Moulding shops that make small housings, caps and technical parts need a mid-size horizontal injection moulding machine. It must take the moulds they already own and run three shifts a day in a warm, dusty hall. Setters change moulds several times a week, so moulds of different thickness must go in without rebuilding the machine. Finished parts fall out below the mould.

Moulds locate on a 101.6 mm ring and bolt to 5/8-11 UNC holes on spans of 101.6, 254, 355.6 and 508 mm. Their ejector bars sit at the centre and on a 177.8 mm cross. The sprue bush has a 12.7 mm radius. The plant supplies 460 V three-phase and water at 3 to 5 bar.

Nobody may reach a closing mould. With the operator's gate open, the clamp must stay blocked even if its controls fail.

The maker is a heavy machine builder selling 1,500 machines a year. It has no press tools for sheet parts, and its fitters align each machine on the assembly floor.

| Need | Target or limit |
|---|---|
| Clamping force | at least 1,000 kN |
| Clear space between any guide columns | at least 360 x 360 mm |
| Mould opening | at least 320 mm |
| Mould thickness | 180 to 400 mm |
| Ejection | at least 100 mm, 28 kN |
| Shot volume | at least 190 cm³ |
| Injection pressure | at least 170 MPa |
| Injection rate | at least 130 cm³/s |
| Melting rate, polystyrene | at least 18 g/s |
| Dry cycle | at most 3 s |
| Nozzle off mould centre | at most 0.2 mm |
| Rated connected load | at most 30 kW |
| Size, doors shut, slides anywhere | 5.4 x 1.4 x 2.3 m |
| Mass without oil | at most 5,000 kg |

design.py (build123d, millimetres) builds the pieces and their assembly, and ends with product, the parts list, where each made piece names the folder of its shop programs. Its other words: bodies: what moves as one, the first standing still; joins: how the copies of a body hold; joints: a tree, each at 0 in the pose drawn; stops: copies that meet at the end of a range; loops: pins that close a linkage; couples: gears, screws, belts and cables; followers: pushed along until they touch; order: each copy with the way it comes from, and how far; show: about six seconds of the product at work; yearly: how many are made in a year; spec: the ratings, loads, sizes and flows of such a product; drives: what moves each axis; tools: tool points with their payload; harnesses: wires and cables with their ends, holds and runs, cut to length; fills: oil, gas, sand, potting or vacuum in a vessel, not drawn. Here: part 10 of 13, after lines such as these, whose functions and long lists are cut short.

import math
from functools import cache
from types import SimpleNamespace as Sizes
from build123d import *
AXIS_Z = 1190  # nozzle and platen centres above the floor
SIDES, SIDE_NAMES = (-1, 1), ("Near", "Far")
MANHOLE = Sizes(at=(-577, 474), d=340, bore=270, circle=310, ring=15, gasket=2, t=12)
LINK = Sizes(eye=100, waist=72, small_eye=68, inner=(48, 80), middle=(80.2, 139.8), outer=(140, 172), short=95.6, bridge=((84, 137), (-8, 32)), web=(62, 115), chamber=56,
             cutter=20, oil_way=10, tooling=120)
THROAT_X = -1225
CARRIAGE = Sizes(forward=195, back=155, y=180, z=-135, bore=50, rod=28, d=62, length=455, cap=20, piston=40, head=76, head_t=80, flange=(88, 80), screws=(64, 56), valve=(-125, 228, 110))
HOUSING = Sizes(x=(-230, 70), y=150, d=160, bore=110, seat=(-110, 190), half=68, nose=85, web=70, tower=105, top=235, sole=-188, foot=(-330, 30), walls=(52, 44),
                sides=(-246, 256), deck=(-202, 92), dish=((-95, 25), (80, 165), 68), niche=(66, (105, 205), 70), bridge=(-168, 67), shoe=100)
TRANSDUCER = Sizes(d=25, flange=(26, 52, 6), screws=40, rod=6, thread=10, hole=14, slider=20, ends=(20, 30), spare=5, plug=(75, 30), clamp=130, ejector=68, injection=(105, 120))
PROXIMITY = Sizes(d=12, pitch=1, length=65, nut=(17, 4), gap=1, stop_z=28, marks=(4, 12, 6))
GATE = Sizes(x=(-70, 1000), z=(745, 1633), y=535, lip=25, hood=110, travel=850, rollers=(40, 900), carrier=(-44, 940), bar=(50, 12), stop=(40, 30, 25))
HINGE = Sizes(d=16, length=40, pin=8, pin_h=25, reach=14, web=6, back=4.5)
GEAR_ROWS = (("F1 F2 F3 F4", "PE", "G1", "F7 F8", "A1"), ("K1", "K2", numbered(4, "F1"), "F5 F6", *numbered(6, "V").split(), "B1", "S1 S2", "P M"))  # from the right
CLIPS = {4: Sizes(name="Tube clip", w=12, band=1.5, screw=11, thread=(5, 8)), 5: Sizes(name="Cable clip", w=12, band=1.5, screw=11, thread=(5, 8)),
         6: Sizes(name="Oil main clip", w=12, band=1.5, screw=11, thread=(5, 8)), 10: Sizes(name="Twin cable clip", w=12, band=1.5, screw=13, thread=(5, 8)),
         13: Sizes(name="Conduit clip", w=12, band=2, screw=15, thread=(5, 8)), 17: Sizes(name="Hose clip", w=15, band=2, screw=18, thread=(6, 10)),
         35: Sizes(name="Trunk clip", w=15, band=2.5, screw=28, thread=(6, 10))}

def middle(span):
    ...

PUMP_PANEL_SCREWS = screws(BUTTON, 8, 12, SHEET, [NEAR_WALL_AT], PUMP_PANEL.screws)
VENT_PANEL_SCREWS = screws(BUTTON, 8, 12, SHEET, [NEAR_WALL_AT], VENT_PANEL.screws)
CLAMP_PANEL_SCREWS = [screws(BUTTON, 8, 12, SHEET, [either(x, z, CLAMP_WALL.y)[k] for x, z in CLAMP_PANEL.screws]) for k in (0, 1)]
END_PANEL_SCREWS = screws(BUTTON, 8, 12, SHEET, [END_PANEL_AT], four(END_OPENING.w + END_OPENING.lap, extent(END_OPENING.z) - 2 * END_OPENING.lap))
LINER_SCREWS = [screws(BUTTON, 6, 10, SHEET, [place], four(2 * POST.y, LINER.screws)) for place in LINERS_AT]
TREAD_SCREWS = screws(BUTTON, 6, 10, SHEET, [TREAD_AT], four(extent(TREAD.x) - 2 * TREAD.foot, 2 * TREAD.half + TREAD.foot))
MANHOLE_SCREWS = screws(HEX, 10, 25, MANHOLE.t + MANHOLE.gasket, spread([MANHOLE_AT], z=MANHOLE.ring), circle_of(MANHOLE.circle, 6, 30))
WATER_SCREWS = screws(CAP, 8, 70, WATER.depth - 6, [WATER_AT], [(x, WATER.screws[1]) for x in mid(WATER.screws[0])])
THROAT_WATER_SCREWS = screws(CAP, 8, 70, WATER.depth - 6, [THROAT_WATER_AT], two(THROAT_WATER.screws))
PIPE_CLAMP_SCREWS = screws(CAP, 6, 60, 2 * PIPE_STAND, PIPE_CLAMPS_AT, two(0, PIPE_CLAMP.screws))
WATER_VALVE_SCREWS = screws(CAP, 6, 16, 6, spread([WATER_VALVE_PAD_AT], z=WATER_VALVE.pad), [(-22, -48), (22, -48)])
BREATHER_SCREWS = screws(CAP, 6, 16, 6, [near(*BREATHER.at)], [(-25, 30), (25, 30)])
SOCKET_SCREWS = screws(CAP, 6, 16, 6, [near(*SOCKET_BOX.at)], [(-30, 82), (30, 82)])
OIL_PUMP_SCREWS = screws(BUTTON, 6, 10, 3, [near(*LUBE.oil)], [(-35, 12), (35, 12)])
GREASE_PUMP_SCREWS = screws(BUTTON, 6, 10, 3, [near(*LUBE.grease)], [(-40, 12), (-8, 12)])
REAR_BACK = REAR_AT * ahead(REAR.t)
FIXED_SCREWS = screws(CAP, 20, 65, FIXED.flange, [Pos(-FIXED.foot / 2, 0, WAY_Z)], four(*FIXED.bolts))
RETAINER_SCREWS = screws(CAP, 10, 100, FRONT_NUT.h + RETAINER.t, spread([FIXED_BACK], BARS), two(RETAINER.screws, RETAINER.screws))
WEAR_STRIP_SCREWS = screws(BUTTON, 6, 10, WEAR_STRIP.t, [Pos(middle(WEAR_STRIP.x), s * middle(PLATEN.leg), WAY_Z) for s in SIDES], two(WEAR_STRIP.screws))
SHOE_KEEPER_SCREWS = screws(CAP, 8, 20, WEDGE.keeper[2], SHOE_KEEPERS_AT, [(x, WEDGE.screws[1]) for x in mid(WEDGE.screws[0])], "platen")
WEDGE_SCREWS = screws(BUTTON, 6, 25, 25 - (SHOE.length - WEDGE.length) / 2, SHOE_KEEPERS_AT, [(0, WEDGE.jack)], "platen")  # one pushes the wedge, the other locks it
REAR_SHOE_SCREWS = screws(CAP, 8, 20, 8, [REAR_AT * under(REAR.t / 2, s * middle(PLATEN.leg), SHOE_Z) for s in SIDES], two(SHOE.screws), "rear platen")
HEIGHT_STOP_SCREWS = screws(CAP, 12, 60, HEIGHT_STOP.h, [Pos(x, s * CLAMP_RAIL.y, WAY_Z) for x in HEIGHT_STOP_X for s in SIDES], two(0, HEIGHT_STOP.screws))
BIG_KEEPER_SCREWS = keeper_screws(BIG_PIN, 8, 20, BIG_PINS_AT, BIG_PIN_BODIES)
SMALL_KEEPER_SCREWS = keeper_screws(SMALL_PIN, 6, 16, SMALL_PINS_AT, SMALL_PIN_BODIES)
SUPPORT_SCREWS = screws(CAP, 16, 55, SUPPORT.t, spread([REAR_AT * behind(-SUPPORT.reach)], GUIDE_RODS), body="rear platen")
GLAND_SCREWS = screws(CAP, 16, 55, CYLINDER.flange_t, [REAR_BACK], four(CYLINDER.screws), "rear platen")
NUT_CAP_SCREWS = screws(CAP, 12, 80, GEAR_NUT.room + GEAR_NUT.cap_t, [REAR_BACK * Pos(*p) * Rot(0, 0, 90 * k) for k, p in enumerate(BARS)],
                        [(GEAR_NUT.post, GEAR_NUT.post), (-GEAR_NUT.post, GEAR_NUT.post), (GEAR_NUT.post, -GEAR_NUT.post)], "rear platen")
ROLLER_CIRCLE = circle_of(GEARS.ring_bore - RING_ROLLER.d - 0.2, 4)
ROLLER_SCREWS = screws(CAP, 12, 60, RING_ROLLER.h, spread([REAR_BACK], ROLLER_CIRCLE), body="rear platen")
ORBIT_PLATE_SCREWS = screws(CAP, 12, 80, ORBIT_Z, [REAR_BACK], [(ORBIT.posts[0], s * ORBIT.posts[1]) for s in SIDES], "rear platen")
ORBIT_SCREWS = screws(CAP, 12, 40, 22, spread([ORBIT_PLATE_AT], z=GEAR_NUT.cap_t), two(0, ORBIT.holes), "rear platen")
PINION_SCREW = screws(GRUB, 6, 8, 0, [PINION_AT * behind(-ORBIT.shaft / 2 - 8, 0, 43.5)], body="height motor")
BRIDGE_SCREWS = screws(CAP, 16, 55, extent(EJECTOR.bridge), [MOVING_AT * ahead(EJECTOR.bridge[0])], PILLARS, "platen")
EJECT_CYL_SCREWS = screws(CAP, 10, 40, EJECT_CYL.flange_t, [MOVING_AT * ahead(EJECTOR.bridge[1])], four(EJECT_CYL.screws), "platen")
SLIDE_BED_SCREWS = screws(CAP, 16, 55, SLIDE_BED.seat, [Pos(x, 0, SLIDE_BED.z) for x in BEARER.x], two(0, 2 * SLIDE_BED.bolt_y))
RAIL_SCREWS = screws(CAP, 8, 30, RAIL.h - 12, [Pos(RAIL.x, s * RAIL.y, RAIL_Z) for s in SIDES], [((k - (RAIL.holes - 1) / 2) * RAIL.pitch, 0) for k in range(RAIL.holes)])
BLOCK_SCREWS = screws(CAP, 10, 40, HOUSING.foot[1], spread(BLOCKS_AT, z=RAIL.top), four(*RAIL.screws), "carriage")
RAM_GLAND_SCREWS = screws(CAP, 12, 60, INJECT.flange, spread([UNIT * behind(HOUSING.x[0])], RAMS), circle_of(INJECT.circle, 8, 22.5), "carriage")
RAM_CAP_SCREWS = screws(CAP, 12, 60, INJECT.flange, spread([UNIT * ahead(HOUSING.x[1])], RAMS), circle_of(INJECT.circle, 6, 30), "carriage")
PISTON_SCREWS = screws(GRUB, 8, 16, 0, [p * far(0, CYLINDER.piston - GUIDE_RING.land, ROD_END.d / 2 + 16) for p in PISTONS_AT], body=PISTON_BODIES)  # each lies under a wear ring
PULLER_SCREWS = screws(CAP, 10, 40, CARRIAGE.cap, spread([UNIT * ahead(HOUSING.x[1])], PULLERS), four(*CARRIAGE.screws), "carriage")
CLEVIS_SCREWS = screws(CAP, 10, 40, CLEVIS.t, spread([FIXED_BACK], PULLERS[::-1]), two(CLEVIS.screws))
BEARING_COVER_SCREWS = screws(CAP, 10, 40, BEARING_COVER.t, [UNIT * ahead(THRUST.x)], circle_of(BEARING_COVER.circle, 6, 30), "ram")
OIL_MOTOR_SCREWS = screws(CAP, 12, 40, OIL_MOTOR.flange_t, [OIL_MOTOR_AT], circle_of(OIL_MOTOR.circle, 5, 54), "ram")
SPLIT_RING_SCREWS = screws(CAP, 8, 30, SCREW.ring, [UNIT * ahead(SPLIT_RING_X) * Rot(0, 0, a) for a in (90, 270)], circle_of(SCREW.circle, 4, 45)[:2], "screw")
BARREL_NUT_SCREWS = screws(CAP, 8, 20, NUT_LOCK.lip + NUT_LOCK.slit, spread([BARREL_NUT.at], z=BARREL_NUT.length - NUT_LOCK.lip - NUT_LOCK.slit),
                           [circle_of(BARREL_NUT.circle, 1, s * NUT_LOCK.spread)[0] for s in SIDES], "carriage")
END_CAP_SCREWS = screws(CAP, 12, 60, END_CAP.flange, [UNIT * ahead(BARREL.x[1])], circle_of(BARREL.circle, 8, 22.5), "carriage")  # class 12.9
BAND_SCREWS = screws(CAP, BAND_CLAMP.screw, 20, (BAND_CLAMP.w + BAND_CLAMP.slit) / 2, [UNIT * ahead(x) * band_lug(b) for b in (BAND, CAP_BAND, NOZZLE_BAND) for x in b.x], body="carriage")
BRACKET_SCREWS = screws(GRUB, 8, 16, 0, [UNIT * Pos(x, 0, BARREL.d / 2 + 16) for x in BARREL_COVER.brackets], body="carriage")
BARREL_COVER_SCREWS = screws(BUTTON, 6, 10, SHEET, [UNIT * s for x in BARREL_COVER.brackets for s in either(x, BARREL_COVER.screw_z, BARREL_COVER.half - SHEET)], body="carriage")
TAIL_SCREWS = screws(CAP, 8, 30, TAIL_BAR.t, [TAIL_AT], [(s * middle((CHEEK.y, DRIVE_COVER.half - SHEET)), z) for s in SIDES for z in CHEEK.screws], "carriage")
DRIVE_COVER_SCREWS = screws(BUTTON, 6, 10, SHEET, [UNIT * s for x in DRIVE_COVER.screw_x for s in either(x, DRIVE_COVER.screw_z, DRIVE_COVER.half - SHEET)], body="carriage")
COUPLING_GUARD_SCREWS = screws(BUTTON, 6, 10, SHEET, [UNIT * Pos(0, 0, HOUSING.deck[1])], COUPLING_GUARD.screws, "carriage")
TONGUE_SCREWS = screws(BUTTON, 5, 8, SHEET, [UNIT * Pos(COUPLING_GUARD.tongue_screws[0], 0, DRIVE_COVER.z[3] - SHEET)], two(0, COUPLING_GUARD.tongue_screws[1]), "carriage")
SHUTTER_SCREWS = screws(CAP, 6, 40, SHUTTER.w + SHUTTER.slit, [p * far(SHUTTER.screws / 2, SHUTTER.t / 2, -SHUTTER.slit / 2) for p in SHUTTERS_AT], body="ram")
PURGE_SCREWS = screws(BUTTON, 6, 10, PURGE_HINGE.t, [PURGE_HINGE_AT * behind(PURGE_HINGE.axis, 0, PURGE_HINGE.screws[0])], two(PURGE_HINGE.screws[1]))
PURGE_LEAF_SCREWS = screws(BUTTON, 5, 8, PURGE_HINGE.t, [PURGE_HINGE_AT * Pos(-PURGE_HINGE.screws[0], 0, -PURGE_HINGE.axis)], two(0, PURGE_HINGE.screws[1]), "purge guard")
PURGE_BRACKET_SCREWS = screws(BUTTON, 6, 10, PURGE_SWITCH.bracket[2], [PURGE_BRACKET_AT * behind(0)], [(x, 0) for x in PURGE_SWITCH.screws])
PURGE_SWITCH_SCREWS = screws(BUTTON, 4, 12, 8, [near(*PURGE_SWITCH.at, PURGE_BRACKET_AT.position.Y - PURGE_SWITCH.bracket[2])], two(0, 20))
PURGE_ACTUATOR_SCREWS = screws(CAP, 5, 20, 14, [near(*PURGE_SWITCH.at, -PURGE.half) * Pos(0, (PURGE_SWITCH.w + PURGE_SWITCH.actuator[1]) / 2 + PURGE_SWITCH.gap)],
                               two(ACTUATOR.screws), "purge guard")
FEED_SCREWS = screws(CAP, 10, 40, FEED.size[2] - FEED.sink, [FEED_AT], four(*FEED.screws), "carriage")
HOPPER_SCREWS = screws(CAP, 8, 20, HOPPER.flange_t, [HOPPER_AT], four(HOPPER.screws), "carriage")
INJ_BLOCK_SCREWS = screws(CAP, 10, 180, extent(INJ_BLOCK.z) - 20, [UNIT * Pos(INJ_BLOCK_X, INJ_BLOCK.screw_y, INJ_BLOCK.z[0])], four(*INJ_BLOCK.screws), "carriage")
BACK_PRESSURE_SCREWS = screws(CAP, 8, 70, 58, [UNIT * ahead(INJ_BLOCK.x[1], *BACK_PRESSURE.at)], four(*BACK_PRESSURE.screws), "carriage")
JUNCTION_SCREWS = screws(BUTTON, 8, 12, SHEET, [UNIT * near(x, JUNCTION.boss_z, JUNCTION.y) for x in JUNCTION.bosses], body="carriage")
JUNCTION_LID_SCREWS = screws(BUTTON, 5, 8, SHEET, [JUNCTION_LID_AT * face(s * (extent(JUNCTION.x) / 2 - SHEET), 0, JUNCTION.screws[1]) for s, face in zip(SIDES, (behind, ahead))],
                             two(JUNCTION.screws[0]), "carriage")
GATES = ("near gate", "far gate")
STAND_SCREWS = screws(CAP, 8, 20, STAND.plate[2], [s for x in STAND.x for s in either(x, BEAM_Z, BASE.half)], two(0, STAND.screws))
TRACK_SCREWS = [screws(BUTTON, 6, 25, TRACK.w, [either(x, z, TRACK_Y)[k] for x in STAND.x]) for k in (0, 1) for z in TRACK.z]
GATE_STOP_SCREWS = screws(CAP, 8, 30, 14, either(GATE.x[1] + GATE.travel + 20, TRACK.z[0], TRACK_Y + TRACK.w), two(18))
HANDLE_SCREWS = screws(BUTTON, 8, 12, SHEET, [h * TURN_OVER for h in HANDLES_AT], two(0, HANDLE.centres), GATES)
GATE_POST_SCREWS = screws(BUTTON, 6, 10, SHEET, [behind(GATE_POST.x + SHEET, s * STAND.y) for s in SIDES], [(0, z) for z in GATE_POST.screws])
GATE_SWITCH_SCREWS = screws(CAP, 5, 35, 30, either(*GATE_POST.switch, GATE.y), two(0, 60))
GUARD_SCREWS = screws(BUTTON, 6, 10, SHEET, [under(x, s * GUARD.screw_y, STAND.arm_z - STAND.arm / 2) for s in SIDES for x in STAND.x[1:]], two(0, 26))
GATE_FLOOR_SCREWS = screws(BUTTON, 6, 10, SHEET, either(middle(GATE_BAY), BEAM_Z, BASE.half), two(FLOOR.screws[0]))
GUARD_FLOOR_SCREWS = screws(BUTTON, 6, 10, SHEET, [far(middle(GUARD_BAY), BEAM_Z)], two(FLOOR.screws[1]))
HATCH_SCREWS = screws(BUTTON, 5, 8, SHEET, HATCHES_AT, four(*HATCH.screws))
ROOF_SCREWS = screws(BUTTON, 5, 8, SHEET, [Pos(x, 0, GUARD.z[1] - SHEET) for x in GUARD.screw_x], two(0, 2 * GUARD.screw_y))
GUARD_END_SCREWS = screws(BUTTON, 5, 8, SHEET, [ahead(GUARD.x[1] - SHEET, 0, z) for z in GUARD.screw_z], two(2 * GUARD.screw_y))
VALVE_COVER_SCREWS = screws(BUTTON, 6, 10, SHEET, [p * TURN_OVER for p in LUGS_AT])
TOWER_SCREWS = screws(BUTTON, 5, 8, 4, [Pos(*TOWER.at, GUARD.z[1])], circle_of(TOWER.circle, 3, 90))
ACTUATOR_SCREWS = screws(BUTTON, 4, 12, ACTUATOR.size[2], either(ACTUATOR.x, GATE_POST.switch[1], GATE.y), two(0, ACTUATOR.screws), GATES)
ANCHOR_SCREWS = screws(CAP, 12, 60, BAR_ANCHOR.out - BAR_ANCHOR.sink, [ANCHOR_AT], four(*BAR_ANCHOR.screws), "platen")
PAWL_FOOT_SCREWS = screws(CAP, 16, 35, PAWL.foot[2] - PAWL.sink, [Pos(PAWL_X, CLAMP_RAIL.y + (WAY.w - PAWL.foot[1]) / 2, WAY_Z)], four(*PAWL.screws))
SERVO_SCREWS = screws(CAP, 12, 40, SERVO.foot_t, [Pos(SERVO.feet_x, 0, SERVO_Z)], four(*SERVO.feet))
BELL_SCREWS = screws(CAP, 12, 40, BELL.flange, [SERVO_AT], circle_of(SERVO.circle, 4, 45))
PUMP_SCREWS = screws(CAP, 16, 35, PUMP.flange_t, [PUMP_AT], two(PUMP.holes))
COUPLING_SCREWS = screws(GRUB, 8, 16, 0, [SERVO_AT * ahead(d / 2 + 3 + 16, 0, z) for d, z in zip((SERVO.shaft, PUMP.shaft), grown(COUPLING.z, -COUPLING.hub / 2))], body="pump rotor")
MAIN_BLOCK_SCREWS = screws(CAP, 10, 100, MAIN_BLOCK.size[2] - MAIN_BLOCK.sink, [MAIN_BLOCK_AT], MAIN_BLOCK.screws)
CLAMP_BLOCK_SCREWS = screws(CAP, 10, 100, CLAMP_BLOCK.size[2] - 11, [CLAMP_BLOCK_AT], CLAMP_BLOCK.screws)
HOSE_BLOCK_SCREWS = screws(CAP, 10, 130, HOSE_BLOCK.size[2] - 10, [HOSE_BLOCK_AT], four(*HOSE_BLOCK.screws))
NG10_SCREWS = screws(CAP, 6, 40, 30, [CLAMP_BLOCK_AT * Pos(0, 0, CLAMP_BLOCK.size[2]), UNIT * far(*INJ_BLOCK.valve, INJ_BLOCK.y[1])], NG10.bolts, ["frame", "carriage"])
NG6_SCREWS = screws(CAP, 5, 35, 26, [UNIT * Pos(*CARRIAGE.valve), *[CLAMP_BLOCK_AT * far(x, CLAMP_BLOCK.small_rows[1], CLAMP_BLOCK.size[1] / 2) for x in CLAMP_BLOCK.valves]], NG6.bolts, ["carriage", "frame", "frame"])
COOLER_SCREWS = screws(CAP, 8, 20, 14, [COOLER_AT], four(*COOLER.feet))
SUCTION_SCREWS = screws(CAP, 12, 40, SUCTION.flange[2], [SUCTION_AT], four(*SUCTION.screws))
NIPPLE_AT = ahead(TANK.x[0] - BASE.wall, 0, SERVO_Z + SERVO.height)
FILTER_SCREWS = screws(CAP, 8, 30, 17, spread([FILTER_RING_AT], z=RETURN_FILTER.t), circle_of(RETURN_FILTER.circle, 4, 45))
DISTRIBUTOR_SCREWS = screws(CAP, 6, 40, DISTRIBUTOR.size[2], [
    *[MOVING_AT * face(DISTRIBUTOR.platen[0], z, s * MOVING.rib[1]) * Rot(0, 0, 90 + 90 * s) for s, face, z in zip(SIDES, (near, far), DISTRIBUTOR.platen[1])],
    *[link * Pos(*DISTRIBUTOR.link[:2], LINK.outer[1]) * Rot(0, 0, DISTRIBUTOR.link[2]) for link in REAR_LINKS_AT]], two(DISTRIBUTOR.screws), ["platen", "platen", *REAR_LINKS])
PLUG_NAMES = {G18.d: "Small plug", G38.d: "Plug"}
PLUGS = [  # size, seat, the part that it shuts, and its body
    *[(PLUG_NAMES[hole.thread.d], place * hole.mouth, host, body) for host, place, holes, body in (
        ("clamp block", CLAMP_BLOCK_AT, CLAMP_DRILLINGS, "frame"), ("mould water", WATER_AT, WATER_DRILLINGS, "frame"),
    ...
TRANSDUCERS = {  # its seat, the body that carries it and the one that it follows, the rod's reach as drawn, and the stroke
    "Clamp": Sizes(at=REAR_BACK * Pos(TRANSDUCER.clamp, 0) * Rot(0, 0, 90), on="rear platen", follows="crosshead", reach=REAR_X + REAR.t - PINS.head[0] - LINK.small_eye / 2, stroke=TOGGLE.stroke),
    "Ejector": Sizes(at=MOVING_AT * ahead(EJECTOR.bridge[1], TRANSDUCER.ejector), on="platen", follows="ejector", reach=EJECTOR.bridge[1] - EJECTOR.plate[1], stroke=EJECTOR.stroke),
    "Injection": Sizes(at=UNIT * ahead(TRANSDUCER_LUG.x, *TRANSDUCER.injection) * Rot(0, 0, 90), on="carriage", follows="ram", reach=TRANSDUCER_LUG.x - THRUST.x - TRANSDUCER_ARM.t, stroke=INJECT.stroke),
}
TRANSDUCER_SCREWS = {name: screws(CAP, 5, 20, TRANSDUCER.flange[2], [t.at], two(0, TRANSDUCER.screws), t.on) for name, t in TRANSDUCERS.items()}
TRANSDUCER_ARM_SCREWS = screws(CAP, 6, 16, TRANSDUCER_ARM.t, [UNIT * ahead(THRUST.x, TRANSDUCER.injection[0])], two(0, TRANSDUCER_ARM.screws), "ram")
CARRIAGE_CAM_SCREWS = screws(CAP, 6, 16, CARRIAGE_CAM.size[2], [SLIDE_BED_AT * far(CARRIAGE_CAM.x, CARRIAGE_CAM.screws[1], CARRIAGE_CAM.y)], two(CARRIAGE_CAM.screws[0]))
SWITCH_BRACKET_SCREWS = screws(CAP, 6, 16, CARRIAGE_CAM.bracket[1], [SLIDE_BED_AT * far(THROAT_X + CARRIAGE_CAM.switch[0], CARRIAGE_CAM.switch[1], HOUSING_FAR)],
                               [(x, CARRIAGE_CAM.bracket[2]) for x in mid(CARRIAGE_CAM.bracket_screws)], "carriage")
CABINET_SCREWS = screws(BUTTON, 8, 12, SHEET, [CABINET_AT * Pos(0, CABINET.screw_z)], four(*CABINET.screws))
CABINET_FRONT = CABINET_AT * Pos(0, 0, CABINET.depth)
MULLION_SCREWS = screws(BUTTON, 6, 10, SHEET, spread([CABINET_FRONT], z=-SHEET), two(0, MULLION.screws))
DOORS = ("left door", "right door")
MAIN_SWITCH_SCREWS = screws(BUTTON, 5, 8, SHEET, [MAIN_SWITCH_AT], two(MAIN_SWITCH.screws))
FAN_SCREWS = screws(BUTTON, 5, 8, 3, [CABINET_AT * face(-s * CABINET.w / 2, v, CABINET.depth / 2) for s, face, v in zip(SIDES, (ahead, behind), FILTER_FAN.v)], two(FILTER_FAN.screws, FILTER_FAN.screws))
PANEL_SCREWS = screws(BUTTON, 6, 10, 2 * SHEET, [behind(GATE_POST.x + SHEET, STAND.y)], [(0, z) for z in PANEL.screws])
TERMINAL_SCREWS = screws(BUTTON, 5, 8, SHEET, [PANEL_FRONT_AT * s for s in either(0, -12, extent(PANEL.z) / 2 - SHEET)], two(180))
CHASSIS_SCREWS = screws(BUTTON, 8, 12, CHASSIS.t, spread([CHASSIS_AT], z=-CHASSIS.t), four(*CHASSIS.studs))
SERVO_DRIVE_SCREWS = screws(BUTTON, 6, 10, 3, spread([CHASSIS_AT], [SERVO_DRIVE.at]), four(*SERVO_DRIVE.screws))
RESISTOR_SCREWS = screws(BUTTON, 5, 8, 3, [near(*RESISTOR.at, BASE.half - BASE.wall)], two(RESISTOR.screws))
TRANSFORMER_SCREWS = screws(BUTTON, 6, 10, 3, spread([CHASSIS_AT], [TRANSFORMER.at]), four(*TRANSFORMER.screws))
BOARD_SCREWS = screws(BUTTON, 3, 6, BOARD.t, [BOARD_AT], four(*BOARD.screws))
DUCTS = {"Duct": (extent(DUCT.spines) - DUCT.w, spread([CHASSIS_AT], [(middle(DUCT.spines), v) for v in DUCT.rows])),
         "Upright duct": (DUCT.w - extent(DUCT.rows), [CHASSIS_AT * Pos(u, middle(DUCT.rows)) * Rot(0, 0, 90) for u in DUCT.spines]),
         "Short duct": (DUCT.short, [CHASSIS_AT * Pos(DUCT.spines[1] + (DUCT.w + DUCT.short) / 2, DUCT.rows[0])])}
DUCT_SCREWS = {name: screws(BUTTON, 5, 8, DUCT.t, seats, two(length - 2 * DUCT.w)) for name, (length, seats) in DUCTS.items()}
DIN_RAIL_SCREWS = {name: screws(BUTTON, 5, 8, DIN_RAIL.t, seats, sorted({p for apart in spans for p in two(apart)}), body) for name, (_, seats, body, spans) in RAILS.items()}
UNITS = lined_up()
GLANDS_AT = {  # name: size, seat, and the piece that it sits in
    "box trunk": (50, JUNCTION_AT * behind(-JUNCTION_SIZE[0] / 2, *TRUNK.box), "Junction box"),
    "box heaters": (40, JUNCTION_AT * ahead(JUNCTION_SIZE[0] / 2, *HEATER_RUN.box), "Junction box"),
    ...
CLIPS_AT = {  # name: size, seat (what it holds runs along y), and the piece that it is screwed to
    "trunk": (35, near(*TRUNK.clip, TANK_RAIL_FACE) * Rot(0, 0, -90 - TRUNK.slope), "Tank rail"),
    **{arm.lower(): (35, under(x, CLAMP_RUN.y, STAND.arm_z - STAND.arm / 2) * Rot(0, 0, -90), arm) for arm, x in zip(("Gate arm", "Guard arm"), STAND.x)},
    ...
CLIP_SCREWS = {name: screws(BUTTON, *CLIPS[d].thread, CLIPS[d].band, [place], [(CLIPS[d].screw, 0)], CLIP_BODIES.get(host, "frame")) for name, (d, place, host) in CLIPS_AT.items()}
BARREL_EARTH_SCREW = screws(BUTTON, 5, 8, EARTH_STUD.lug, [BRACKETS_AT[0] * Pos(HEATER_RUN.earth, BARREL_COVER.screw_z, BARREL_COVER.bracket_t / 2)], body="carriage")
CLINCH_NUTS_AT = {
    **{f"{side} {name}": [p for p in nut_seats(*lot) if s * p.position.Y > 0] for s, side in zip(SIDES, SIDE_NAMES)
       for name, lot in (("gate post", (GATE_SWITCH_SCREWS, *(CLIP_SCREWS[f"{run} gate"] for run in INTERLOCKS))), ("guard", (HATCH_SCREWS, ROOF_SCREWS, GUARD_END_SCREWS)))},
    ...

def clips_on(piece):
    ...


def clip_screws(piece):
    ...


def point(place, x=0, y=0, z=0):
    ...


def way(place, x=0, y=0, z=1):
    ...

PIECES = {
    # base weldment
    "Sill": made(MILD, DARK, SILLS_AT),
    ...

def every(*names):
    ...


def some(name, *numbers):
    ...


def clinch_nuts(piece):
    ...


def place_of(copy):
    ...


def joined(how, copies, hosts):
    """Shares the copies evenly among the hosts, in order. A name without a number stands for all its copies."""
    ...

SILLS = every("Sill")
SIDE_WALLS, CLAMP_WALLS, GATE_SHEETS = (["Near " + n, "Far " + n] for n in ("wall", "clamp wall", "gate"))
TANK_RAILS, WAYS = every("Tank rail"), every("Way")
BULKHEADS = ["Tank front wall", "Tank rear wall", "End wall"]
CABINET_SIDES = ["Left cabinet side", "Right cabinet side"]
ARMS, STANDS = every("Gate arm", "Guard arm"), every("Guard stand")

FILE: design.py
WELDS = [  # MIG on the base and guard frames, TIG on sheet and stainless
    (["Cross member", "Hose bearer", "Pipe clamp plate"], "Sill-1"), (["Cross member", "Hose bearer"], "Sill-2"), (WAYS, "Clamp rail"),
    *[(post, rails) for post in ("Cable post", "Base post") for rails in (SILLS, "Clamp rail")],
    ("Upper cross member", "Clamp rail-1"), ("Upper cross member", "Clamp rail-2"), (SIDE_WALLS, SILLS), (CLAMP_WALLS, SILLS), (CLAMP_WALLS, "Clamp rail"),
    ([*BULKHEADS, "Tank floor", "Tail beam", "Hose shelf", "Manhole ring", "Water valve pad"], "Near wall"), ([*BULKHEADS, "Tank floor", "Tail beam"], "Far wall"), (some("Pipe cap", 2, 3), "Far wall"),
    (BULKHEADS[:2], "Tank floor"), *[(TANK_RAILS, wall) for wall in BULKHEADS], ("Clamp rail", "Tank front wall"), ([*SIDE_WALLS, "Bed beam"], "Deck"),
    ("Bed bearer", "Bed beam-1"), ("Bed bearer", "Bed beam-2"), (SILLS, "Motor bed"), (["Lube pad", "Cover lug"], "Near clamp wall"),
    (["Manifold pad", "Filter ring", "Suction nipple", "Tank baffle"], "Tank rear wall"), (["Tank baffle", "Weld socket-1"], "Tank floor"), ("Weld socket-2", "Far wall"),
    ("Foot plate", SILLS), ("Foot gusset", "Foot plate"), ("Foot gusset", SILLS), (["Water branch", "Water elbow", "Pipe cap-1"], "Water pipe"), ("Pawl cheek", "Pawl foot"), ("Gate cam", "Far gate"),
    (ARMS, "Stand plate"), (STANDS, ARMS), (STANDS[2:], "Guard bow"), ("Roller carrier", GATE_SHEETS), ("Gate roof", GATE_SHEETS), ("Gate rib", GATE_SHEETS), ("Gate rib", "Gate roof"),
    *[("Gate rib", every("Roller carrier")[k::2]) for k in (0, 1)], ("Junction back", "Junction box"), (["Near gate post", "Far gate post"], "Front guard"), ("Drive cover end", "Drive cover"),
    (["Hopper flange", "Hopper drum"], "Hopper cone"), ("Lid handle", "Hopper lid"), ([*CABINET_SIDES, "Chassis boss", *some("Earth stud", 1, 2, 3)], "Cabinet"),
    ("Hinge pin half", CABINET_SIDES), ("Hinge eye half", "Cabinet door"), (some("Earth stud", 4, 5), "Cabinet door"),
]
PRESS_FITS = [
    ("Tie bar bush", "Moving platen"), (every("Link bush")[:8], "Front link"), (every("Link bush")[8:], "Rear platen"), ("Short link bush", "Short link"),
    ("Guide bush", ["Crosshead", "Thrust housing"]), ("Ejector bush", "Ejector plate"), (["Slide pin", "Guide bar"], "Injection housing"), ("Barrel key", "Barrel"), ("Rear bearing outer", "Thrust housing"),
    (some("Dowel", 1, 2), "Fixed platen"), (some("Dowel", 3, 4), "Slide bed"), (some("Dowel", 5), "Pawl cheek"),
    (["Front bearing inner", "Thrust bearing inner", "Rear bearing inner"], "Drive shaft"),
    (["Front bearing outer", "Shaft seal"], "Bearing cover"), *[(clinch_nuts(host), host) for host in CLINCH_NUTS_AT],
    ("Lead bush", "Near clamp wall"), (["Suction flange", "Suction nipple"], "Suction hose"), ([UNITS[tag].copy for tag in GEAR_ROWS[0][0].split()], "Comb bar"), ("Zone breaker", "Zone comb bar"),
]
CLAMPED = [
    ("Barrel heater", "Barrel"), ("End cap heater", "Barrel end cap"), ("Nozzle heater", "Nozzle"), ("Pipe clamp", "Water pipe"),
    ("Suction clamp", "Suction hose"), ("Slot shutter", "Motor pipe-1"), ("Slot shutter", "Motor pipe-2"),
]
BONDED = [("Gate pane", GATE_SHEETS), ("Hatch pane", "Guard hatch"), ("Door gasket", "Cabinet door"), ("Junction gasket", "Junction lid")]  # the panes with polyurethane glazing adhesive
CUTTING_RINGS = [("Hose union", "Motor pipe"), (some("Pipe fitting", 5, 6), "Motor pipe"), ("Throat pipe fitting", "Throat pipe"), (some("Pipe fitting", 1, 2, 3, 4), "Oil pipe")]
CLIPPED = [*[([UNITS[tag].copy for tag in " ".join(groups).split()], rail) for groups, rail in zip(GEAR_ROWS, every("Gear rail"))],
           ("Long terminal row", "Long rail"), ("Terminal row", "Terminal rail"), ("Short terminal row", "Short rail")]
JOINS = [j for how, pairs in (("weld", WELDS), ("press", PRESS_FITS), ("clamp", CLAMPED), ("glue", BONDED), ("crimp", CUTTING_RINGS), ("snap", CLIPPED), ("rests", [("Hopper lid", "Hopper drum")]))
         for pair in pairs for j in joined(how, *pair)]

# ---------------------------------------------------------------- order of assembly
ABOVE, BELOW, LEFT, RIGHT, NEAR, FAR = [0, 0, 1], [0, 0, -1], [-1, 0, 0], [1, 0, 0], [0, -1, 0], [0, 1, 0]


def put(side, travel, *lots):
    """One step for each lot: a piece's name, a copy, a group or a list of copies."""
    return [{"put": lot if isinstance(lot, list) else every(lot) if lot in PIECES else [lot], "from": side, "travel": travel} for lot in lots]


def first(*copies):
    return [{"put": list(copies)}]


def inserted(copies, travel, sign=1):
    """Each copy comes along its own z; those that come the same way share a step."""
    lots = {}
    for copy in every(copies) if isinstance(copies, str) else copies:
        lots.setdefault(tuple(way(place_of(copy), z=sign)), []).append(copy)
    return [step for side, lot in lots.items() for step in put(list(side), travel, lot)]


def screwed(*fastenings):
    return [step for f in fastenings for step in inserted(f.copies, f.length + 2)]


def fitted(copies, fastening, travel=30):
    return inserted(copies, travel) + screwed(fastening)


def from_sides(copies, travel, *detour, reach=900, then=None):
    """Where the way along its axis is short, each copy comes from the side of the machine that it is on."""
    lots = {s: [c for c in copies if s * place_of(c).position.Y > 0] for s in SIDES}
    return [{"put": lot, "path": [move for move in (way(place_of(lot[0]), z=travel), *detour, [0, s * reach, 0], then) if move and any(move)]} for s, lot in lots.items() if lot]


def group(name, *steps):
    return [{"group": name, "steps": [step for lot in steps for step in lot]}]


def plugs_in(host):
    return [f"{name}-{k + 1}" for name in PLUG_NAMES.values() for k, plug in enumerate(p for p in PLUGS if p[0] == name) if plug[2] == host]


def clinched(piece, *steps):
    """The sheet gets its nuts on the press, before it is fitted."""
    return group(piece.lower(), first(f"{piece}-1"), inserted(clinch_nuts(piece), 5), *steps)


def wound(*strips):
    return [{"put": [copy], "in_place": "wound"} for copy in strips]


def sealed(copy, *seals, strips=()):
    return group(copy.lower().replace("-", " "), first(copy), wound(*strips), *[inserted([seal], 110) for seal in seals])


def gland_copy(name, piece="Gland"):
    d = GLANDS_AT[name][0]
    return f"{piece} M{d}-{[n for n, row in GLANDS_AT.items() if row[0] == d].index(name) + 1}"


def gland_steps(piece):
    names = [name for name, (*_, host) in GLANDS_AT.items() if host == piece]
    return inserted([gland_copy(name) for name in names], 300 if piece == "Far wall" else 15) + inserted([gland_copy(name, "Gland nut") for name in names if "wall" not in piece], 40 if "cabinet" in piece.lower() else 15)


def clip_copy(name):
    d = CLIPS_AT[name][0]
    return f"{CLIPS[d].name}-{[n for n, row in CLIPS_AT.items() if row[0] == d].index(name) + 1}"


def clip_steps(*pieces):
    names = [name for piece in pieces for name in clips_on(piece)]
    return inserted([clip_copy(name) for name in names], 15) + screwed(*[CLIP_SCREWS[name] for name in names])


def transducer_steps(name):
    return fitted(every(f"{name} transducer", f"{name} transducer rod"), TRANSDUCER_SCREWS[name], round(TRANSDUCERS[name].reach) + 2 * TRANSDUCER.thread)


def switch_steps(*numbers):
    return inserted(some("Proximity switch", *numbers), PROXIMITY.length) + inserted(some("Thin nut", *numbers), PROXIMITY.length)


def base_steps():
    return [
        first("Sill-1"), put(FAR, 30, "Cross member", "Hose bearer", "Sill-2"), put(BELOW, 30, "Foot plate"),
        put(ABOVE, 120, "Foot gusset", "Cable post", "Base post", *CLAMP_WALLS, "Motor bed", "Tank floor", *BULKHEADS, "Tank baffle", *TANK_RAILS, "Clamp rail", "Upper cross member", *WAYS),
        put(LEFT, 60, "Manifold pad", "Filter ring", "Suction nipple", "Tail beam"), put(NEAR, 40, "Near wall", "Manhole ring", "Water valve pad", "Lube pad", "Cover lug", "Pipe clamp plate"), put(FAR, 40, "Far wall"),
        inserted(every("Weld socket") + some("Pipe cap", 2, 3), 20), put(ABOVE, 120, "Hose shelf", "Deck", "Bed beam", "Bed bearer"), put(BELOW, 80, "Machine mount"), put(ABOVE, 60, "Mount nut"),
        fitted("Tread plate", TREAD_SCREWS), *[fitted([copy], f) for copy, f in zip(every("Chute liner", "Base end panel"), LINER_SCREWS)],
    ]


def power_steps():
    return [
        gland_steps("Far wall"), gland_steps("Far clamp wall"), clip_steps("Way"), put(NEAR, 300, "Braking resistor", RESISTOR_SCREWS.copies),
        [{"put": [copy], "path": [[0, 0, -15], [0, 200, 0], [0, 0, 200]]} for copy in (clip_copy("oil main"), *CLIP_SCREWS["oil main"].copies)],
        inserted(every("Grommet", "Lead bush"), 20), put(NEAR, 300, *map(clip_copy, clips_on("Far wall")), *[f.copies for f in clip_screws("Far wall")], "Hose tail-5"), inserted(plugs_in("tank"), 20),
        [{"put": ["Suction strainer-1"], "path": [[198, 0, 0], [0, 0, MANHOLE.at[1] - NIPPLE_AT.position.Z], [0, -600, 0]]}],
        put(LEFT, 550, "Return filter", FILTER_SCREWS.copies, "Large hose end-4"),
        group("main block", first("Main manifold-1"), inserted([*every("Relief valve", "Pressure sensor"), *some("Large hose end", 1, 2, 3), "Hose end-8", *some("Pipe fitting", 1, 3)], 60),
              put(LEFT, 30, "Oil pipe")),
        [{"put": ["@main block"], "path": [[-400, 0, 0], [0, 0, -45], [0, -500, 0]]}], put(LEFT, 420, MAIN_BLOCK_SCREWS.copies),
        group("hose block", first("Hose block-1"), inserted(some("Hose end", 1, 2) + some("Pipe fitting", 2, 4), 25)), put(ABOVE, 250, "@hose block"), screwed(HOSE_BLOCK_SCREWS),
        group("cooler", first("Oil cooler-1"), inserted(some("Large hose elbow", 2, 3) + some("Hose tail", 3, 4), 22)),
        [{"put": ["@cooler"], "path": [[0, -100, 0], [50, 0, -130], [0, -700, 0]]}], screwed(COOLER_SCREWS),
        group("pump set", first("Servo motor-1", "Servo motor shaft-1"), inserted("Pump coupling", 60), fitted("Bell housing", BELL_SCREWS, 160),
              put(RIGHT, 70, every("Gear pump", "Gear pump shaft")), screwed(PUMP_SCREWS), inserted(COUPLING_SCREWS.copies, 130), inserted(["Large hose elbow-1"], 25),
              fitted("Suction flange", SUCTION_SCREWS), put(RIGHT, 140, "Suction hose", "Suction clamp")),
        put(LEFT, 1200, "@pump set"), screwed(SERVO_SCREWS), clip_steps("Tank rail"),
        group("clamp block", first("Clamp manifold-1"), inserted([*plugs_in("clamp block"), "Large hose end-5"], 25)), put(NEAR, 100, "@clamp block"), screwed(CLAMP_BLOCK_SCREWS),
        group("interlock valve", first("Interlock valve-1"), inserted(["Hose end-9"], 25)),
        [{"put": ["@interlock valve"], "path": [[0, 150, 0], [-300, 0, 0], [0, 0, -280], [0, -700, 0]]}],
        inserted(["Large valve-1", *some("Small valve", 2, 3)], 30), inserted(NG10_SCREWS.copies[:4] + NG6_SCREWS.copies[4:], 80),
        inserted(some("Hose end", 5, 6) + some("Small hose end", 1, 2, 3, 4), 25),
        inserted("Tank gasket", 30), fitted("Tank cover", MANHOLE_SCREWS), inserted(every("Level gauge", "Filler cap"), 30), inserted("Oil thermocouple", 110), gland_steps("Near wall"), inserted("Gauge bolt", 40),
    ]


def service_steps():
    taps = [inserted([valve, lever], 20) for valve, lever in zip(every("Ball valve"), every("Blue valve lever", "Red valve lever"))]
    return [
        group("mould water", first("Water manifold-1"), inserted(plugs_in("mould water"), 20), *taps[:6], *taps[7:]), put(NEAR, 30, "@mould water"), screwed(WATER_SCREWS),
        fitted("Throat water block", THROAT_WATER_SCREWS), taps[6], inserted(some("Hose tail", 6, 7), 20), inserted("Water strainer", 20),
        group("water main", first("Water pipe-1"), put(ABOVE, 30, "Water branch", "Pipe cap-1"), put(LEFT, 30, "Water elbow")),
        fitted("Water valve", WATER_VALVE_SCREWS), inserted(some("Hose tail", 1, 2), 20), put(NEAR, 30, some("Pipe clamp", 1, 2)),
        [{"put": ["@water main"], "path": [[-17, 0, 0], [0, -100, 0]]}], put(NEAR, 30, some("Pipe clamp", 3, 4)), screwed(PIPE_CLAMP_SCREWS),
        fitted("Breather", BREATHER_SCREWS), fitted("Socket box", SOCKET_SCREWS),
    ]


def clamp_steps():
    def bushed(link, bushes, k):
        return group(f"{link.lower()} {k}", first(f"{link}-{k}"), inserted(some(bushes, 2 * k - 1, 2 * k), 100))

    def pinned(pin, fastening, travel, *numbers):
        keepers = [step for c in some(f"{pin} keeper", *numbers) for step in put(way(place_of(c), y=1, z=0), 10, c)]
        return inserted(some(pin, *numbers), travel) + keepers + inserted([fastening.copies[2 * k - j] for k in numbers for j in (1, 2)], fastening.length + 2)

    def distributor(k):
        return inserted(some("Lube distributor", k), 30) + inserted(DISTRIBUTOR_SCREWS.copies[2 * k - 2:2 * k], DISTRIBUTOR_SCREWS.length + 2)

    return [
        put(ABOVE, 50, "Fixed platen"), screwed(FIXED_SCREWS), inserted(some("Dowel", 1, 2), 70), fitted("Wear strip", WEAR_STRIP_SCREWS),
        group("moving platen", first("Moving platen-1"), inserted("Tie bar bush", 100), inserted("Tie bar wiper", 20),
              fitted("Shoe keeper", SHOE_KEEPER_SCREWS), put(BELOW, 30, "Shoe wedge"), screwed(WEDGE_SCREWS), put(BELOW, 30, "Platen slipper"),
              distributor(1), distributor(2), inserted(some("Lube elbow", 1, 3, 4, 6), 15), put(RIGHT, 50, "Ejector pillar"),
              group("ejector", first("Ejector plate-1"), put(LEFT, 50, "Ejector bush", "Ejector rod")), put(RIGHT, 360, "@ejector"), fitted("Ejector bridge", BRIDGE_SCREWS),
              fitted(every("Ejector cylinder", "Ejector cylinder rod"), EJECT_CYL_SCREWS, 80), inserted(some("Small hose end", 5, 6), 20), clip_steps("Moving platen", "Ejector bridge"),
              transducer_steps("Ejector")),
        *[group(f"rear link {k}", first(f"Rear link-{k}"), distributor(k + 2)) for k in (1, 2)],
        *[bushed("Front link", "Link bush", k) for k in (1, 2, 3, 4)], *[bushed("Short link", "Short link bush", k) for k in (1, 2)],
        group("crosshead", first("Crosshead-1"), put(LEFT, 100, some("Guide bush", 1, 2)), inserted(some("Grease nipple", 1, 2), 15), put(RIGHT, 140, "Clamp rod"), put(LEFT, 50, "Rod nut-1")),
        group("rear platen", first("Rear platen-1"), put(NEAR, 70, some("Link bush", 10, 11)), put(FAR, 70, some("Link bush", 9, 12)),
              inserted([*every("Lube union"), *plugs_in("rear platen"), *some("Lube elbow", 13, 14)], 15),
              fitted("Platen shoe", REAR_SHOE_SCREWS), put(LEFT, 50, "Guide rod"), sealed("Clamp gland-1", "Rod seal-1", "Rod wiper-1", "Clamp tube seal-1", strips=["Rod guide ring-1"]),
              put(RIGHT, 30, "@clamp gland 1"), screwed(GLAND_SCREWS)),
        put(ABOVE, 50, "@rear platen"), from_sides(every("Height stop"), 0), from_sides(HEIGHT_STOP_SCREWS.copies, 62), put(LEFT, 800, "@crosshead"),
        switch_steps(1, 2), transducer_steps("Clamp"),
        sealed("Clamp piston-1", "Clamp piston seal-1", "Piston bore seal-1"), put(RIGHT, 80, "@clamp piston 1"), inserted(PISTON_SCREWS.copies[:1], 40), wound(*every("Clamp wear ring")),
        sealed("Clamp cap-1", "Clamp tube seal-2"), put(RIGHT, 480, "Clamp tube", "Stay rod", "@clamp cap 1", "Stay nut"), inserted(["Hose elbow-3", "Hose end-7"], 25),
        put(LEFT, 500, "@short link 1", "@short link 2"), pinned("Crosshead pin", SMALL_KEEPER_SCREWS, 180, 3, 4), inserted(plugs_in("crosshead"), 15),
        put(LEFT, 400, "@rear link 1", "@rear link 2"), pinned("Toggle pin", BIG_KEEPER_SCREWS, 360, 1, 2), pinned("Crosshead pin", SMALL_KEEPER_SCREWS, 260, 1, 2), inserted(some("Lube elbow", 8, 9, 11, 12), 15),
        put(LEFT, 400, *[f"@front link {k}" for k in (1, 2, 3, 4)]), pinned("Toggle pin", BIG_KEEPER_SCREWS, 440, 3, 4), fitted("Guide support", SUPPORT_SCREWS),
        [{"put": ["@moving platen"], "path": [[-400, 0, 0], [0, 0, 800]]}], pinned("Toggle pin", BIG_KEEPER_SCREWS, 480, 5, 6),
        inserted(some("Lube elbow", 2, 5, 7, 10), 15), clip_steps("Rear platen"),
        put(RIGHT, 2200, "Tie bar"), put(LEFT, 100, "Front nut"), fitted("Nut retainer", RETAINER_SCREWS),
        put(RIGHT, 700, "Ring gear"), *[put(way(REAR_BACK, -y / math.hypot(y, z), -z / math.hypot(y, z), 0), 20, c) for c, (y, z) in zip(every("Ring roller"), ROLLER_CIRCLE)],
        screwed(ROLLER_SCREWS), put(RIGHT, 400, "Geared nut", "Cap spacer", "Nut cap"), screwed(NUT_CAP_SCREWS),
        group("height drive", first("Height motor-1", "Height motor shaft-1"), put(LEFT, 60, "Height pinion"), screwed(PINION_SCREW), put(LEFT, 70, "Height motor plate"), screwed(ORBIT_SCREWS),
              inserted(some("Small hose elbow", 1, 2), 20), clip_steps("Height motor plate")),
        put(RIGHT, 100, "@height drive"), screwed(ORBIT_PLATE_SCREWS),
        group("safety catch", first("Pawl foot-1"), put(ABOVE, 80, "Pawl cheek", "Pawl"), inserted(["Dowel-5"], 80)),
        put(FAR, 150, "@safety catch"), from_sides(PAWL_FOOT_SCREWS.copies, 55), fitted("Bar anchor", ANCHOR_SCREWS), put(RIGHT, 1000, "Safety bar"),
    ]

def injection_steps():
    def bearing(name):
        return every(f"{name} bearing inner", f"{name} bearing outer")

    rails = [[f"Guide rail-{k}", *some("Guide block", 2 * k - 1, 2 * k)] for k in (1, 2)]
    pullers = [[f"Carriage cylinder-{k}", f"Carriage cylinder rod-{k}"] for k in (1, 2)]
    hindmost = [c for c in BLOCK_SCREWS.copies if place_of(c).position.X < THROAT_X + HOUSING.x[0]]
    return [
        inserted("Bed shim", 20), fitted("Slide bed", SLIDE_BED_SCREWS), inserted(some("Dowel", 3, 4), 60), fitted("Guide rail", RAIL_SCREWS),
        put(LEFT, 700, *[rail[k] for k in (2, 1) for rail in rails]), fitted("Rod clevis", CLEVIS_SCREWS),
        group("screw", first("Plasticising screw-1"), put(RIGHT, 90, "Ring seat", "Check ring", "Screw tip")),
        group("thrust unit", first("Thrust housing-1"), put(RIGHT, 110, some("Guide bush", 3, 4), bearing("Thrust")), put(RIGHT, 200, "Drive shaft", bearing("Front"), "Bearing shim"),
              fitted("Bearing cover", BEARING_COVER_SCREWS, 80), inserted("Shaft seal", 40), put(LEFT, 80, bearing("Rear")), fitted(every("Screw motor", "Screw motor shaft"), OIL_MOTOR_SCREWS, 100),
              inserted(some("Grease nipple", 3, 4, 5), 15), inserted(some("Pipe fitting", 5, 6), 25), switch_steps(4), fitted("Transducer arm", TRANSDUCER_ARM_SCREWS),
              put(RIGHT, 90, "@screw"), put(NEAR, 60, "Split ring-1"), put(FAR, 60, "Split ring-2"), screwed(SPLIT_RING_SCREWS)),
        group("barrel", first("Barrel-1"), put(BELOW, 20, "Barrel key")),
        *[sealed(f"Injection piston-{k}", f"Injection piston seal-{k}", f"Piston bore seal-{k + 1}")
          + group(f"ram {k}", first(f"Injection rod-{k}"), put(RIGHT, 70, f"@injection piston {k}"), inserted([PISTON_SCREWS.copies[k]], 40), wound(*some("Injection wear ring", 2 * k - 1, 2 * k))) for k in (1, 2)],
        *[group(f"carriage cylinder {k}", first(*pullers[k - 1]), inserted([f"Small hose elbow-{k + 2}"], 20), put(LEFT, 15, f"Face seal-{k + 4}")) for k in (1, 2)],
        *[sealed(f"Injection gland-{k}", f"Rod seal-{k + 1}", f"Rod wiper-{k + 1}", f"Injection bore seal-{k}", strips=[f"Rod guide ring-{k + 1}"])
          + sealed(f"Injection cap-{k}", f"Injection bore seal-{k + 2}") for k in (1, 2)],
        group("injection unit", first("Injection housing-1"), inserted(plugs_in("housing"), 15), put(ABOVE, 20, "Slide pin"),
              put(LEFT, 150, "@injection gland 1", "@injection gland 2"), screwed(RAM_GLAND_SCREWS), put(RIGHT, 620, "@ram 1", "@ram 2"),
              put(RIGHT, 160, "@injection cap 1", "@injection cap 2"), screwed(RAM_CAP_SCREWS), put(RIGHT, 440, "@barrel"), put(LEFT, 330, "Barrel nut"), inserted(BARREL_NUT_SCREWS.copies, 330),
              put(RIGHT, 620, "Cover bracket-1", *some("Barrel heater", 1, 2), "Cover bracket-2", *some("Barrel heater", 3, 4)), screwed(BRACKET_SCREWS, BARREL_EARTH_SCREW),
              fitted("Barrel end cap", END_CAP_SCREWS), put(RIGHT, 100, "End cap heater", "Nozzle", "Nozzle heater"), screwed(BAND_SCREWS),
              inserted(every("Thermocouple", "Small thermocouple"), 45), clip_steps("Injection housing"),
              put(NEAR, 200, "@carriage cylinder 1"), put(FAR, 200, "@carriage cylinder 2"),
              [{"put": PULLER_SCREWS.copies[k::4], "path": [[42, 0, 0], [0, y, 0], [0, 0, -300]]} for k, (y, z) in enumerate(PULLER_SCREWS.holes)],
              inserted(some("Small hose end", 7, 8), 20), inserted(["Small valve-1"], 30), inserted(NG6_SCREWS.copies[:4], 60)),
        [{"put": ["@injection unit"], "path": [[-120, 0, 0], [0, 0, 600]]}], [{"put": hindmost, "path": [[0, 0, 57], [-220, 0, 0], [0, 0, 300]]}],
        from_sides([c for c in BLOCK_SCREWS.copies if c not in hindmost], 57), from_sides(every("Clevis pin"), 65),
        put(LEFT, 400, "Guide bar"), put(LEFT, 1150, "@thrust unit"), put(LEFT, 40, some("Rod nut", 2, 3)), fitted("Tail bar", TAIL_SCREWS),
        transducer_steps("Injection"), fitted("Carriage cam", CARRIAGE_CAM_SCREWS), fitted("Switch bracket", SWITCH_BRACKET_SCREWS), switch_steps(3),
        put(ABOVE, 160, "Motor pipe"), inserted("Hose union", 20), clinched("Coupling guard"), put(ABOVE, 160, "@coupling guard"), screwed(COUPLING_GUARD_SCREWS),
        group("injection block", first("Injection manifold-1"), inserted(plugs_in("injection block") + some("Face seal", 1, 2, 3, 4), 15), inserted(["Injection valve-1", "Screw valve-1", *some("Hose end", 3, 4), "Hose elbow-1"], 60),
              inserted(NG10_SCREWS.copies[4:], 80), inserted("Port seal", 15), fitted("Back pressure valve", BACK_PRESSURE_SCREWS)),
        inserted(["Hose elbow-2"], 25), put(ABOVE, 200, "@injection block"), screwed(INJ_BLOCK_SCREWS),
        group("barrel cover", first("Barrel cover-1"), gland_steps("Barrel cover")), put(ABOVE, 250, "@barrel cover"), screwed(BARREL_COVER_SCREWS),
        put(LEFT, 20, "Purge switch bracket"), screwed(PURGE_BRACKET_SCREWS), fitted("Purge switch", PURGE_SWITCH_SCREWS),
        clinched("Purge guard", fitted(every("Purge hinge", "Purge hinge leaf"), PURGE_LEAF_SCREWS), fitted("Purge actuator", PURGE_ACTUATOR_SCREWS)), put(ABOVE, 450, "@purge guard"), screwed(PURGE_SCREWS),
        clinched("Junction back"),
        clinched("Junction box", put(BELOW, 160, "@junction back"), gland_steps("Junction box"),
                 inserted(["Long rail-1"], 150), inserted(DIN_RAIL_SCREWS["Long rail"].copies[:2], 150), inserted(["Long terminal row-1"], 150)),
        put(ABOVE, 30, "Throat pipe fitting", "Throat pipe"), put(NEAR, 30, "@junction box"), screwed(JUNCTION_SCREWS),
        group("drive cover", first("Drive cover-1"), put(LEFT, 850, "Drive cover end")), put(LEFT, 850, "@drive cover"), screwed(DRIVE_COVER_SCREWS, TONGUE_SCREWS),
        [{"put": [half], "path": [[0, 0, 10], [0, -40 * s, 0]]} for half, s in zip(every("Slot shutter"), SIDES)], screwed(SHUTTER_SCREWS),
        put(ABOVE, 60, "Hopper slide"), fitted("Hopper base", FEED_SCREWS, 80), group("hopper", first("Hopper cone-1"), put(BELOW, 20, "Hopper flange"), put(ABOVE, 20, "Hopper drum")),
        put(ABOVE, 30, "@hopper"), screwed(HOPPER_SCREWS), group("hopper lid", first("Hopper lid-1"), put(ABOVE, 20, "Lid handle")), put(ABOVE, 40, "@hopper lid"),
    ]


def cabinet_steps():
    return [
        group("chassis", first("Chassis plate-1"), *[fitted(name, fastening) for name, fastening in DUCT_SCREWS.items()],
              *[fitted(name, fastening) for name, fastening in DIN_RAIL_SCREWS.items() if name != "Long rail"], inserted(["Long rail-2"], 30), inserted(DIN_RAIL_SCREWS["Long rail"].copies[2:], 30),
              put(FAR, 150, *[unit.copy for tag, unit in UNITS.items() if tag != "X0"]),
              put(ABOVE, 15, every("Comb bar", "Zone comb bar")), fitted("Servo drive", SERVO_DRIVE_SCREWS), fitted("Transformer", TRANSFORMER_SCREWS),
              inserted("Board standoff", 20), fitted("Valve board", BOARD_SCREWS)),
        *map(clinched, CABINET_SIDES),
        group("cabinet", first("Cabinet-1"), put(LEFT, 40, "@left cabinet side", some("Hinge pin half", 1, 2)), put(RIGHT, 40, "@right cabinet side", some("Hinge pin half", 3, 4)),
              put(FAR, 260, "Chassis boss"), inserted(some("Earth stud", 1, 2, 3), 40), *map(gland_steps, ["Cabinet", *CABINET_SIDES])),
        put(FAR, 30, "@cabinet"), screwed(CABINET_SCREWS), put(FAR, 260, "@chassis"), screwed(CHASSIS_SCREWS),
        put(RIGHT, 27, "Main switch"), screwed(MAIN_SWITCH_SCREWS), inserted("Main switch knob", 40), inserted(["Filter fan-1"], 160), inserted(["Outlet filter-1"], 120), from_sides(FAN_SCREWS.copies[:2], 30), from_sides(FAN_SCREWS.copies[2:], 30),
    ]


def guard_steps():
    def stand_steps(k):
        return first(STANDS[k]) + put(BELOW, 20, ARMS[k]) + put((FAR, NEAR)[k % 2], 20, f"Stand plate-{k + 1}")

    def gate(k, inward, outward):
        return group(GATES[k], first(f"{GATE_SHEETS[k]}-1"), put(inward, 130, some("Roller carrier", 2 * k + 1, 2 * k + 2), f"Gate pane-{k + 1}", every("Gate roller")[4 * k:4 * k + 4]),
                     put(outward, 20, f"Gate handle-{k + 1}"), inserted(HANDLE_SCREWS.copies[2 * k:2 * k + 2], 20), put(RIGHT, 30, *every("Gate cam") * k),
                     put(inward, 130, some("Gate rib", 2 * k + 1, 2 * k + 2)), put(inward, GATE.y, f"Gate roof-{k + 1}"))

    def post(k, inward, outward):
        return clinched(f"{GATE_SHEETS[k]} post", put(outward, 30, [f"Stop button-{k + 1}", f"Stop button head-{k + 1}"]), put(inward, 30, f"Stop button contacts-{k + 1}"))

    return [
        *[group(f"stand {k + 1}", stand_steps(k)) + put((NEAR, FAR)[k % 2], 220, f"@stand {k + 1}") for k in range(len(STANDS))], from_sides(STAND_SCREWS.copies, 22, [45, 0, 0]), put(ABOVE, 60, "Guard bow"),
        group("guard floor", first("Guard floor-1"), gland_steps("Guard floor")), put(NEAR, 200, "Gate floor-1"), put(FAR, 200, "Gate floor-2", "@guard floor"), screwed(GATE_FLOOR_SCREWS, GUARD_FLOOR_SCREWS),
        put(NEAR, 100, some("Gate track", 1, 2)), put(FAR, 100, some("Gate track", 3, 4)), screwed(*TRACK_SCREWS),
        post(0, FAR, NEAR), post(1, NEAR, FAR), group("gate frame", first("Front guard-1"), put(RIGHT, 100, "@near gate post", "@far gate post")),
        [{"put": ["@gate frame"], "path": [[-100, 0, 0], [0, 0, 900]]}], screwed(GATE_POST_SCREWS), fitted("Gate switch", GATE_SWITCH_SCREWS),
        clip_steps("Near gate post", "Far gate post", "Guard stand", "Gate arm", "Guard arm"),
        put(LEFT, 30, "Panel box"), screwed(PANEL_SCREWS), gland_steps("Panel box"), fitted("Operator terminal", TERMINAL_SCREWS, 60),
        gate(0, FAR, NEAR), gate(1, NEAR, FAR), put(RIGHT, 2100, "@near gate", "@far gate"), fitted("Gate stop", GATE_STOP_SCREWS), fitted("Gate actuator", ACTUATOR_SCREWS),
        *map(clinched, ("Near guard", "Far guard", "Guard roof")), put(NEAR, 100, "@near guard"), put(FAR, 100, "@far guard"), screwed(GUARD_SCREWS),
        put(ABOVE, 50, "@guard roof"), screwed(ROOF_SCREWS), put(RIGHT, 520, "Guard end"), screwed(GUARD_END_SCREWS),
        *[group(f"hatch {k}", first(f"Guard hatch-{k}"), inserted([f"Hatch pane-{k}"], 20, -1)) + put(side, 30, f"@hatch {k}") for k, side in ((1, NEAR), (2, FAR))], screwed(HATCH_SCREWS),
        fitted(every("Light tower", "Green tower lens", "Amber tower lens", "Red tower lens"), TOWER_SCREWS),
    ]


def closing_steps():
    doors = [group(door, first(f"Cabinet door-{k}"), put(side, 30, some("Hinge eye half", 2 * k - 1, 2 * k)), put(NEAR, 30, f"Earth stud-{k + 3}", f"Toothed washer-{k + 3}", f"Earth nut-{k + 3}", f"Door gasket-{k}"),
                   put(FAR, 40, [f"Door lock-{k}", f"Lock spindle-{k}"]), put(NEAR, 40, f"Lock nut-{k}", f"Lock tongue-{k}")) for k, door, side in zip((1, 2), DOORS, (LEFT, RIGHT))]
    return [
        fitted("Pump panel", PUMP_PANEL_SCREWS), fitted("Vent panel", VENT_PANEL_SCREWS), fitted("End panel", END_PANEL_SCREWS),
        group("junction lid", first("Junction lid-1"), put(FAR, 30, "Junction gasket")), put(NEAR, 30, "@junction lid"), screwed(JUNCTION_LID_SCREWS),
        from_sides(["Clamp panel-1"], 14, [-40, 0, 0]), put(FAR, 30, "Clamp panel-2"), *[inserted(f.copies[::2], 14) + from_sides(f.copies[1::2], 14, [-40, 0, 0]) for f in CLAMP_PANEL_SCREWS],
        fitted(every("Oil lubricator", "Lubricator tank"), OIL_PUMP_SCREWS, 120), fitted(every("Grease pump", "Grease tank"), GREASE_PUMP_SCREWS, 120),
        fitted("Valve cover", VALVE_COVER_SCREWS, 230), put(FAR, 200, *[f"{name} lid" for name in DUCTS]),
        [{**put(FAR, 40, "Mullion")[0], "turn": {"at": point(CABINET_FRONT), "axis": FAR, "angle": 90}}], screwed(MULLION_SCREWS),
        inserted(some("Toothed washer", 1, 2, 3), 30), inserted(some("Earth nut", 1, 2, 3), 30),
        *doors, [{"put": [f"@{door}"], "path": [[0, 0, HINGE.pin_h + 1], [26 * s, 0, 0], [0, 60, 0]]} for door, s in zip(DOORS, SIDES)],
    ]


# ---------------------------------------------------------------- joints
ALONG, ACROSS = [1, 0, 0], [0, 1, 0]
LEVELS = (("upper", 1), ("lower", -1))
LINK_ROWS = ((1, middle(LINK.middle)), (2, -middle(LINK.middle)))


def slide(name, on, moves, at, axis, span, **words):
    return {"name": name, "type": "slide", "on": on, "moves": moves, "at": at, "axis": axis, "range": list(span), **words}


def hinge(name, on, moves, at, axis, **words):
    return {"name": name, "type": "hinge", "on": on, "moves": moves, "at": at, "axis": axis, **words}


def pin_at(pin, sign, y=0):
    return [pin[0], sign * y, AXIS_Z + sign * pin[1]]


def stops(joint, span, moving, low, high):
    return [{"joint": joint, "at": at, "between": [moving, other]} for at, other in zip(span, (low, high))]


CARRIAGE_RANGE = (-CARRIAGE.back, CARRIAGE.forward)
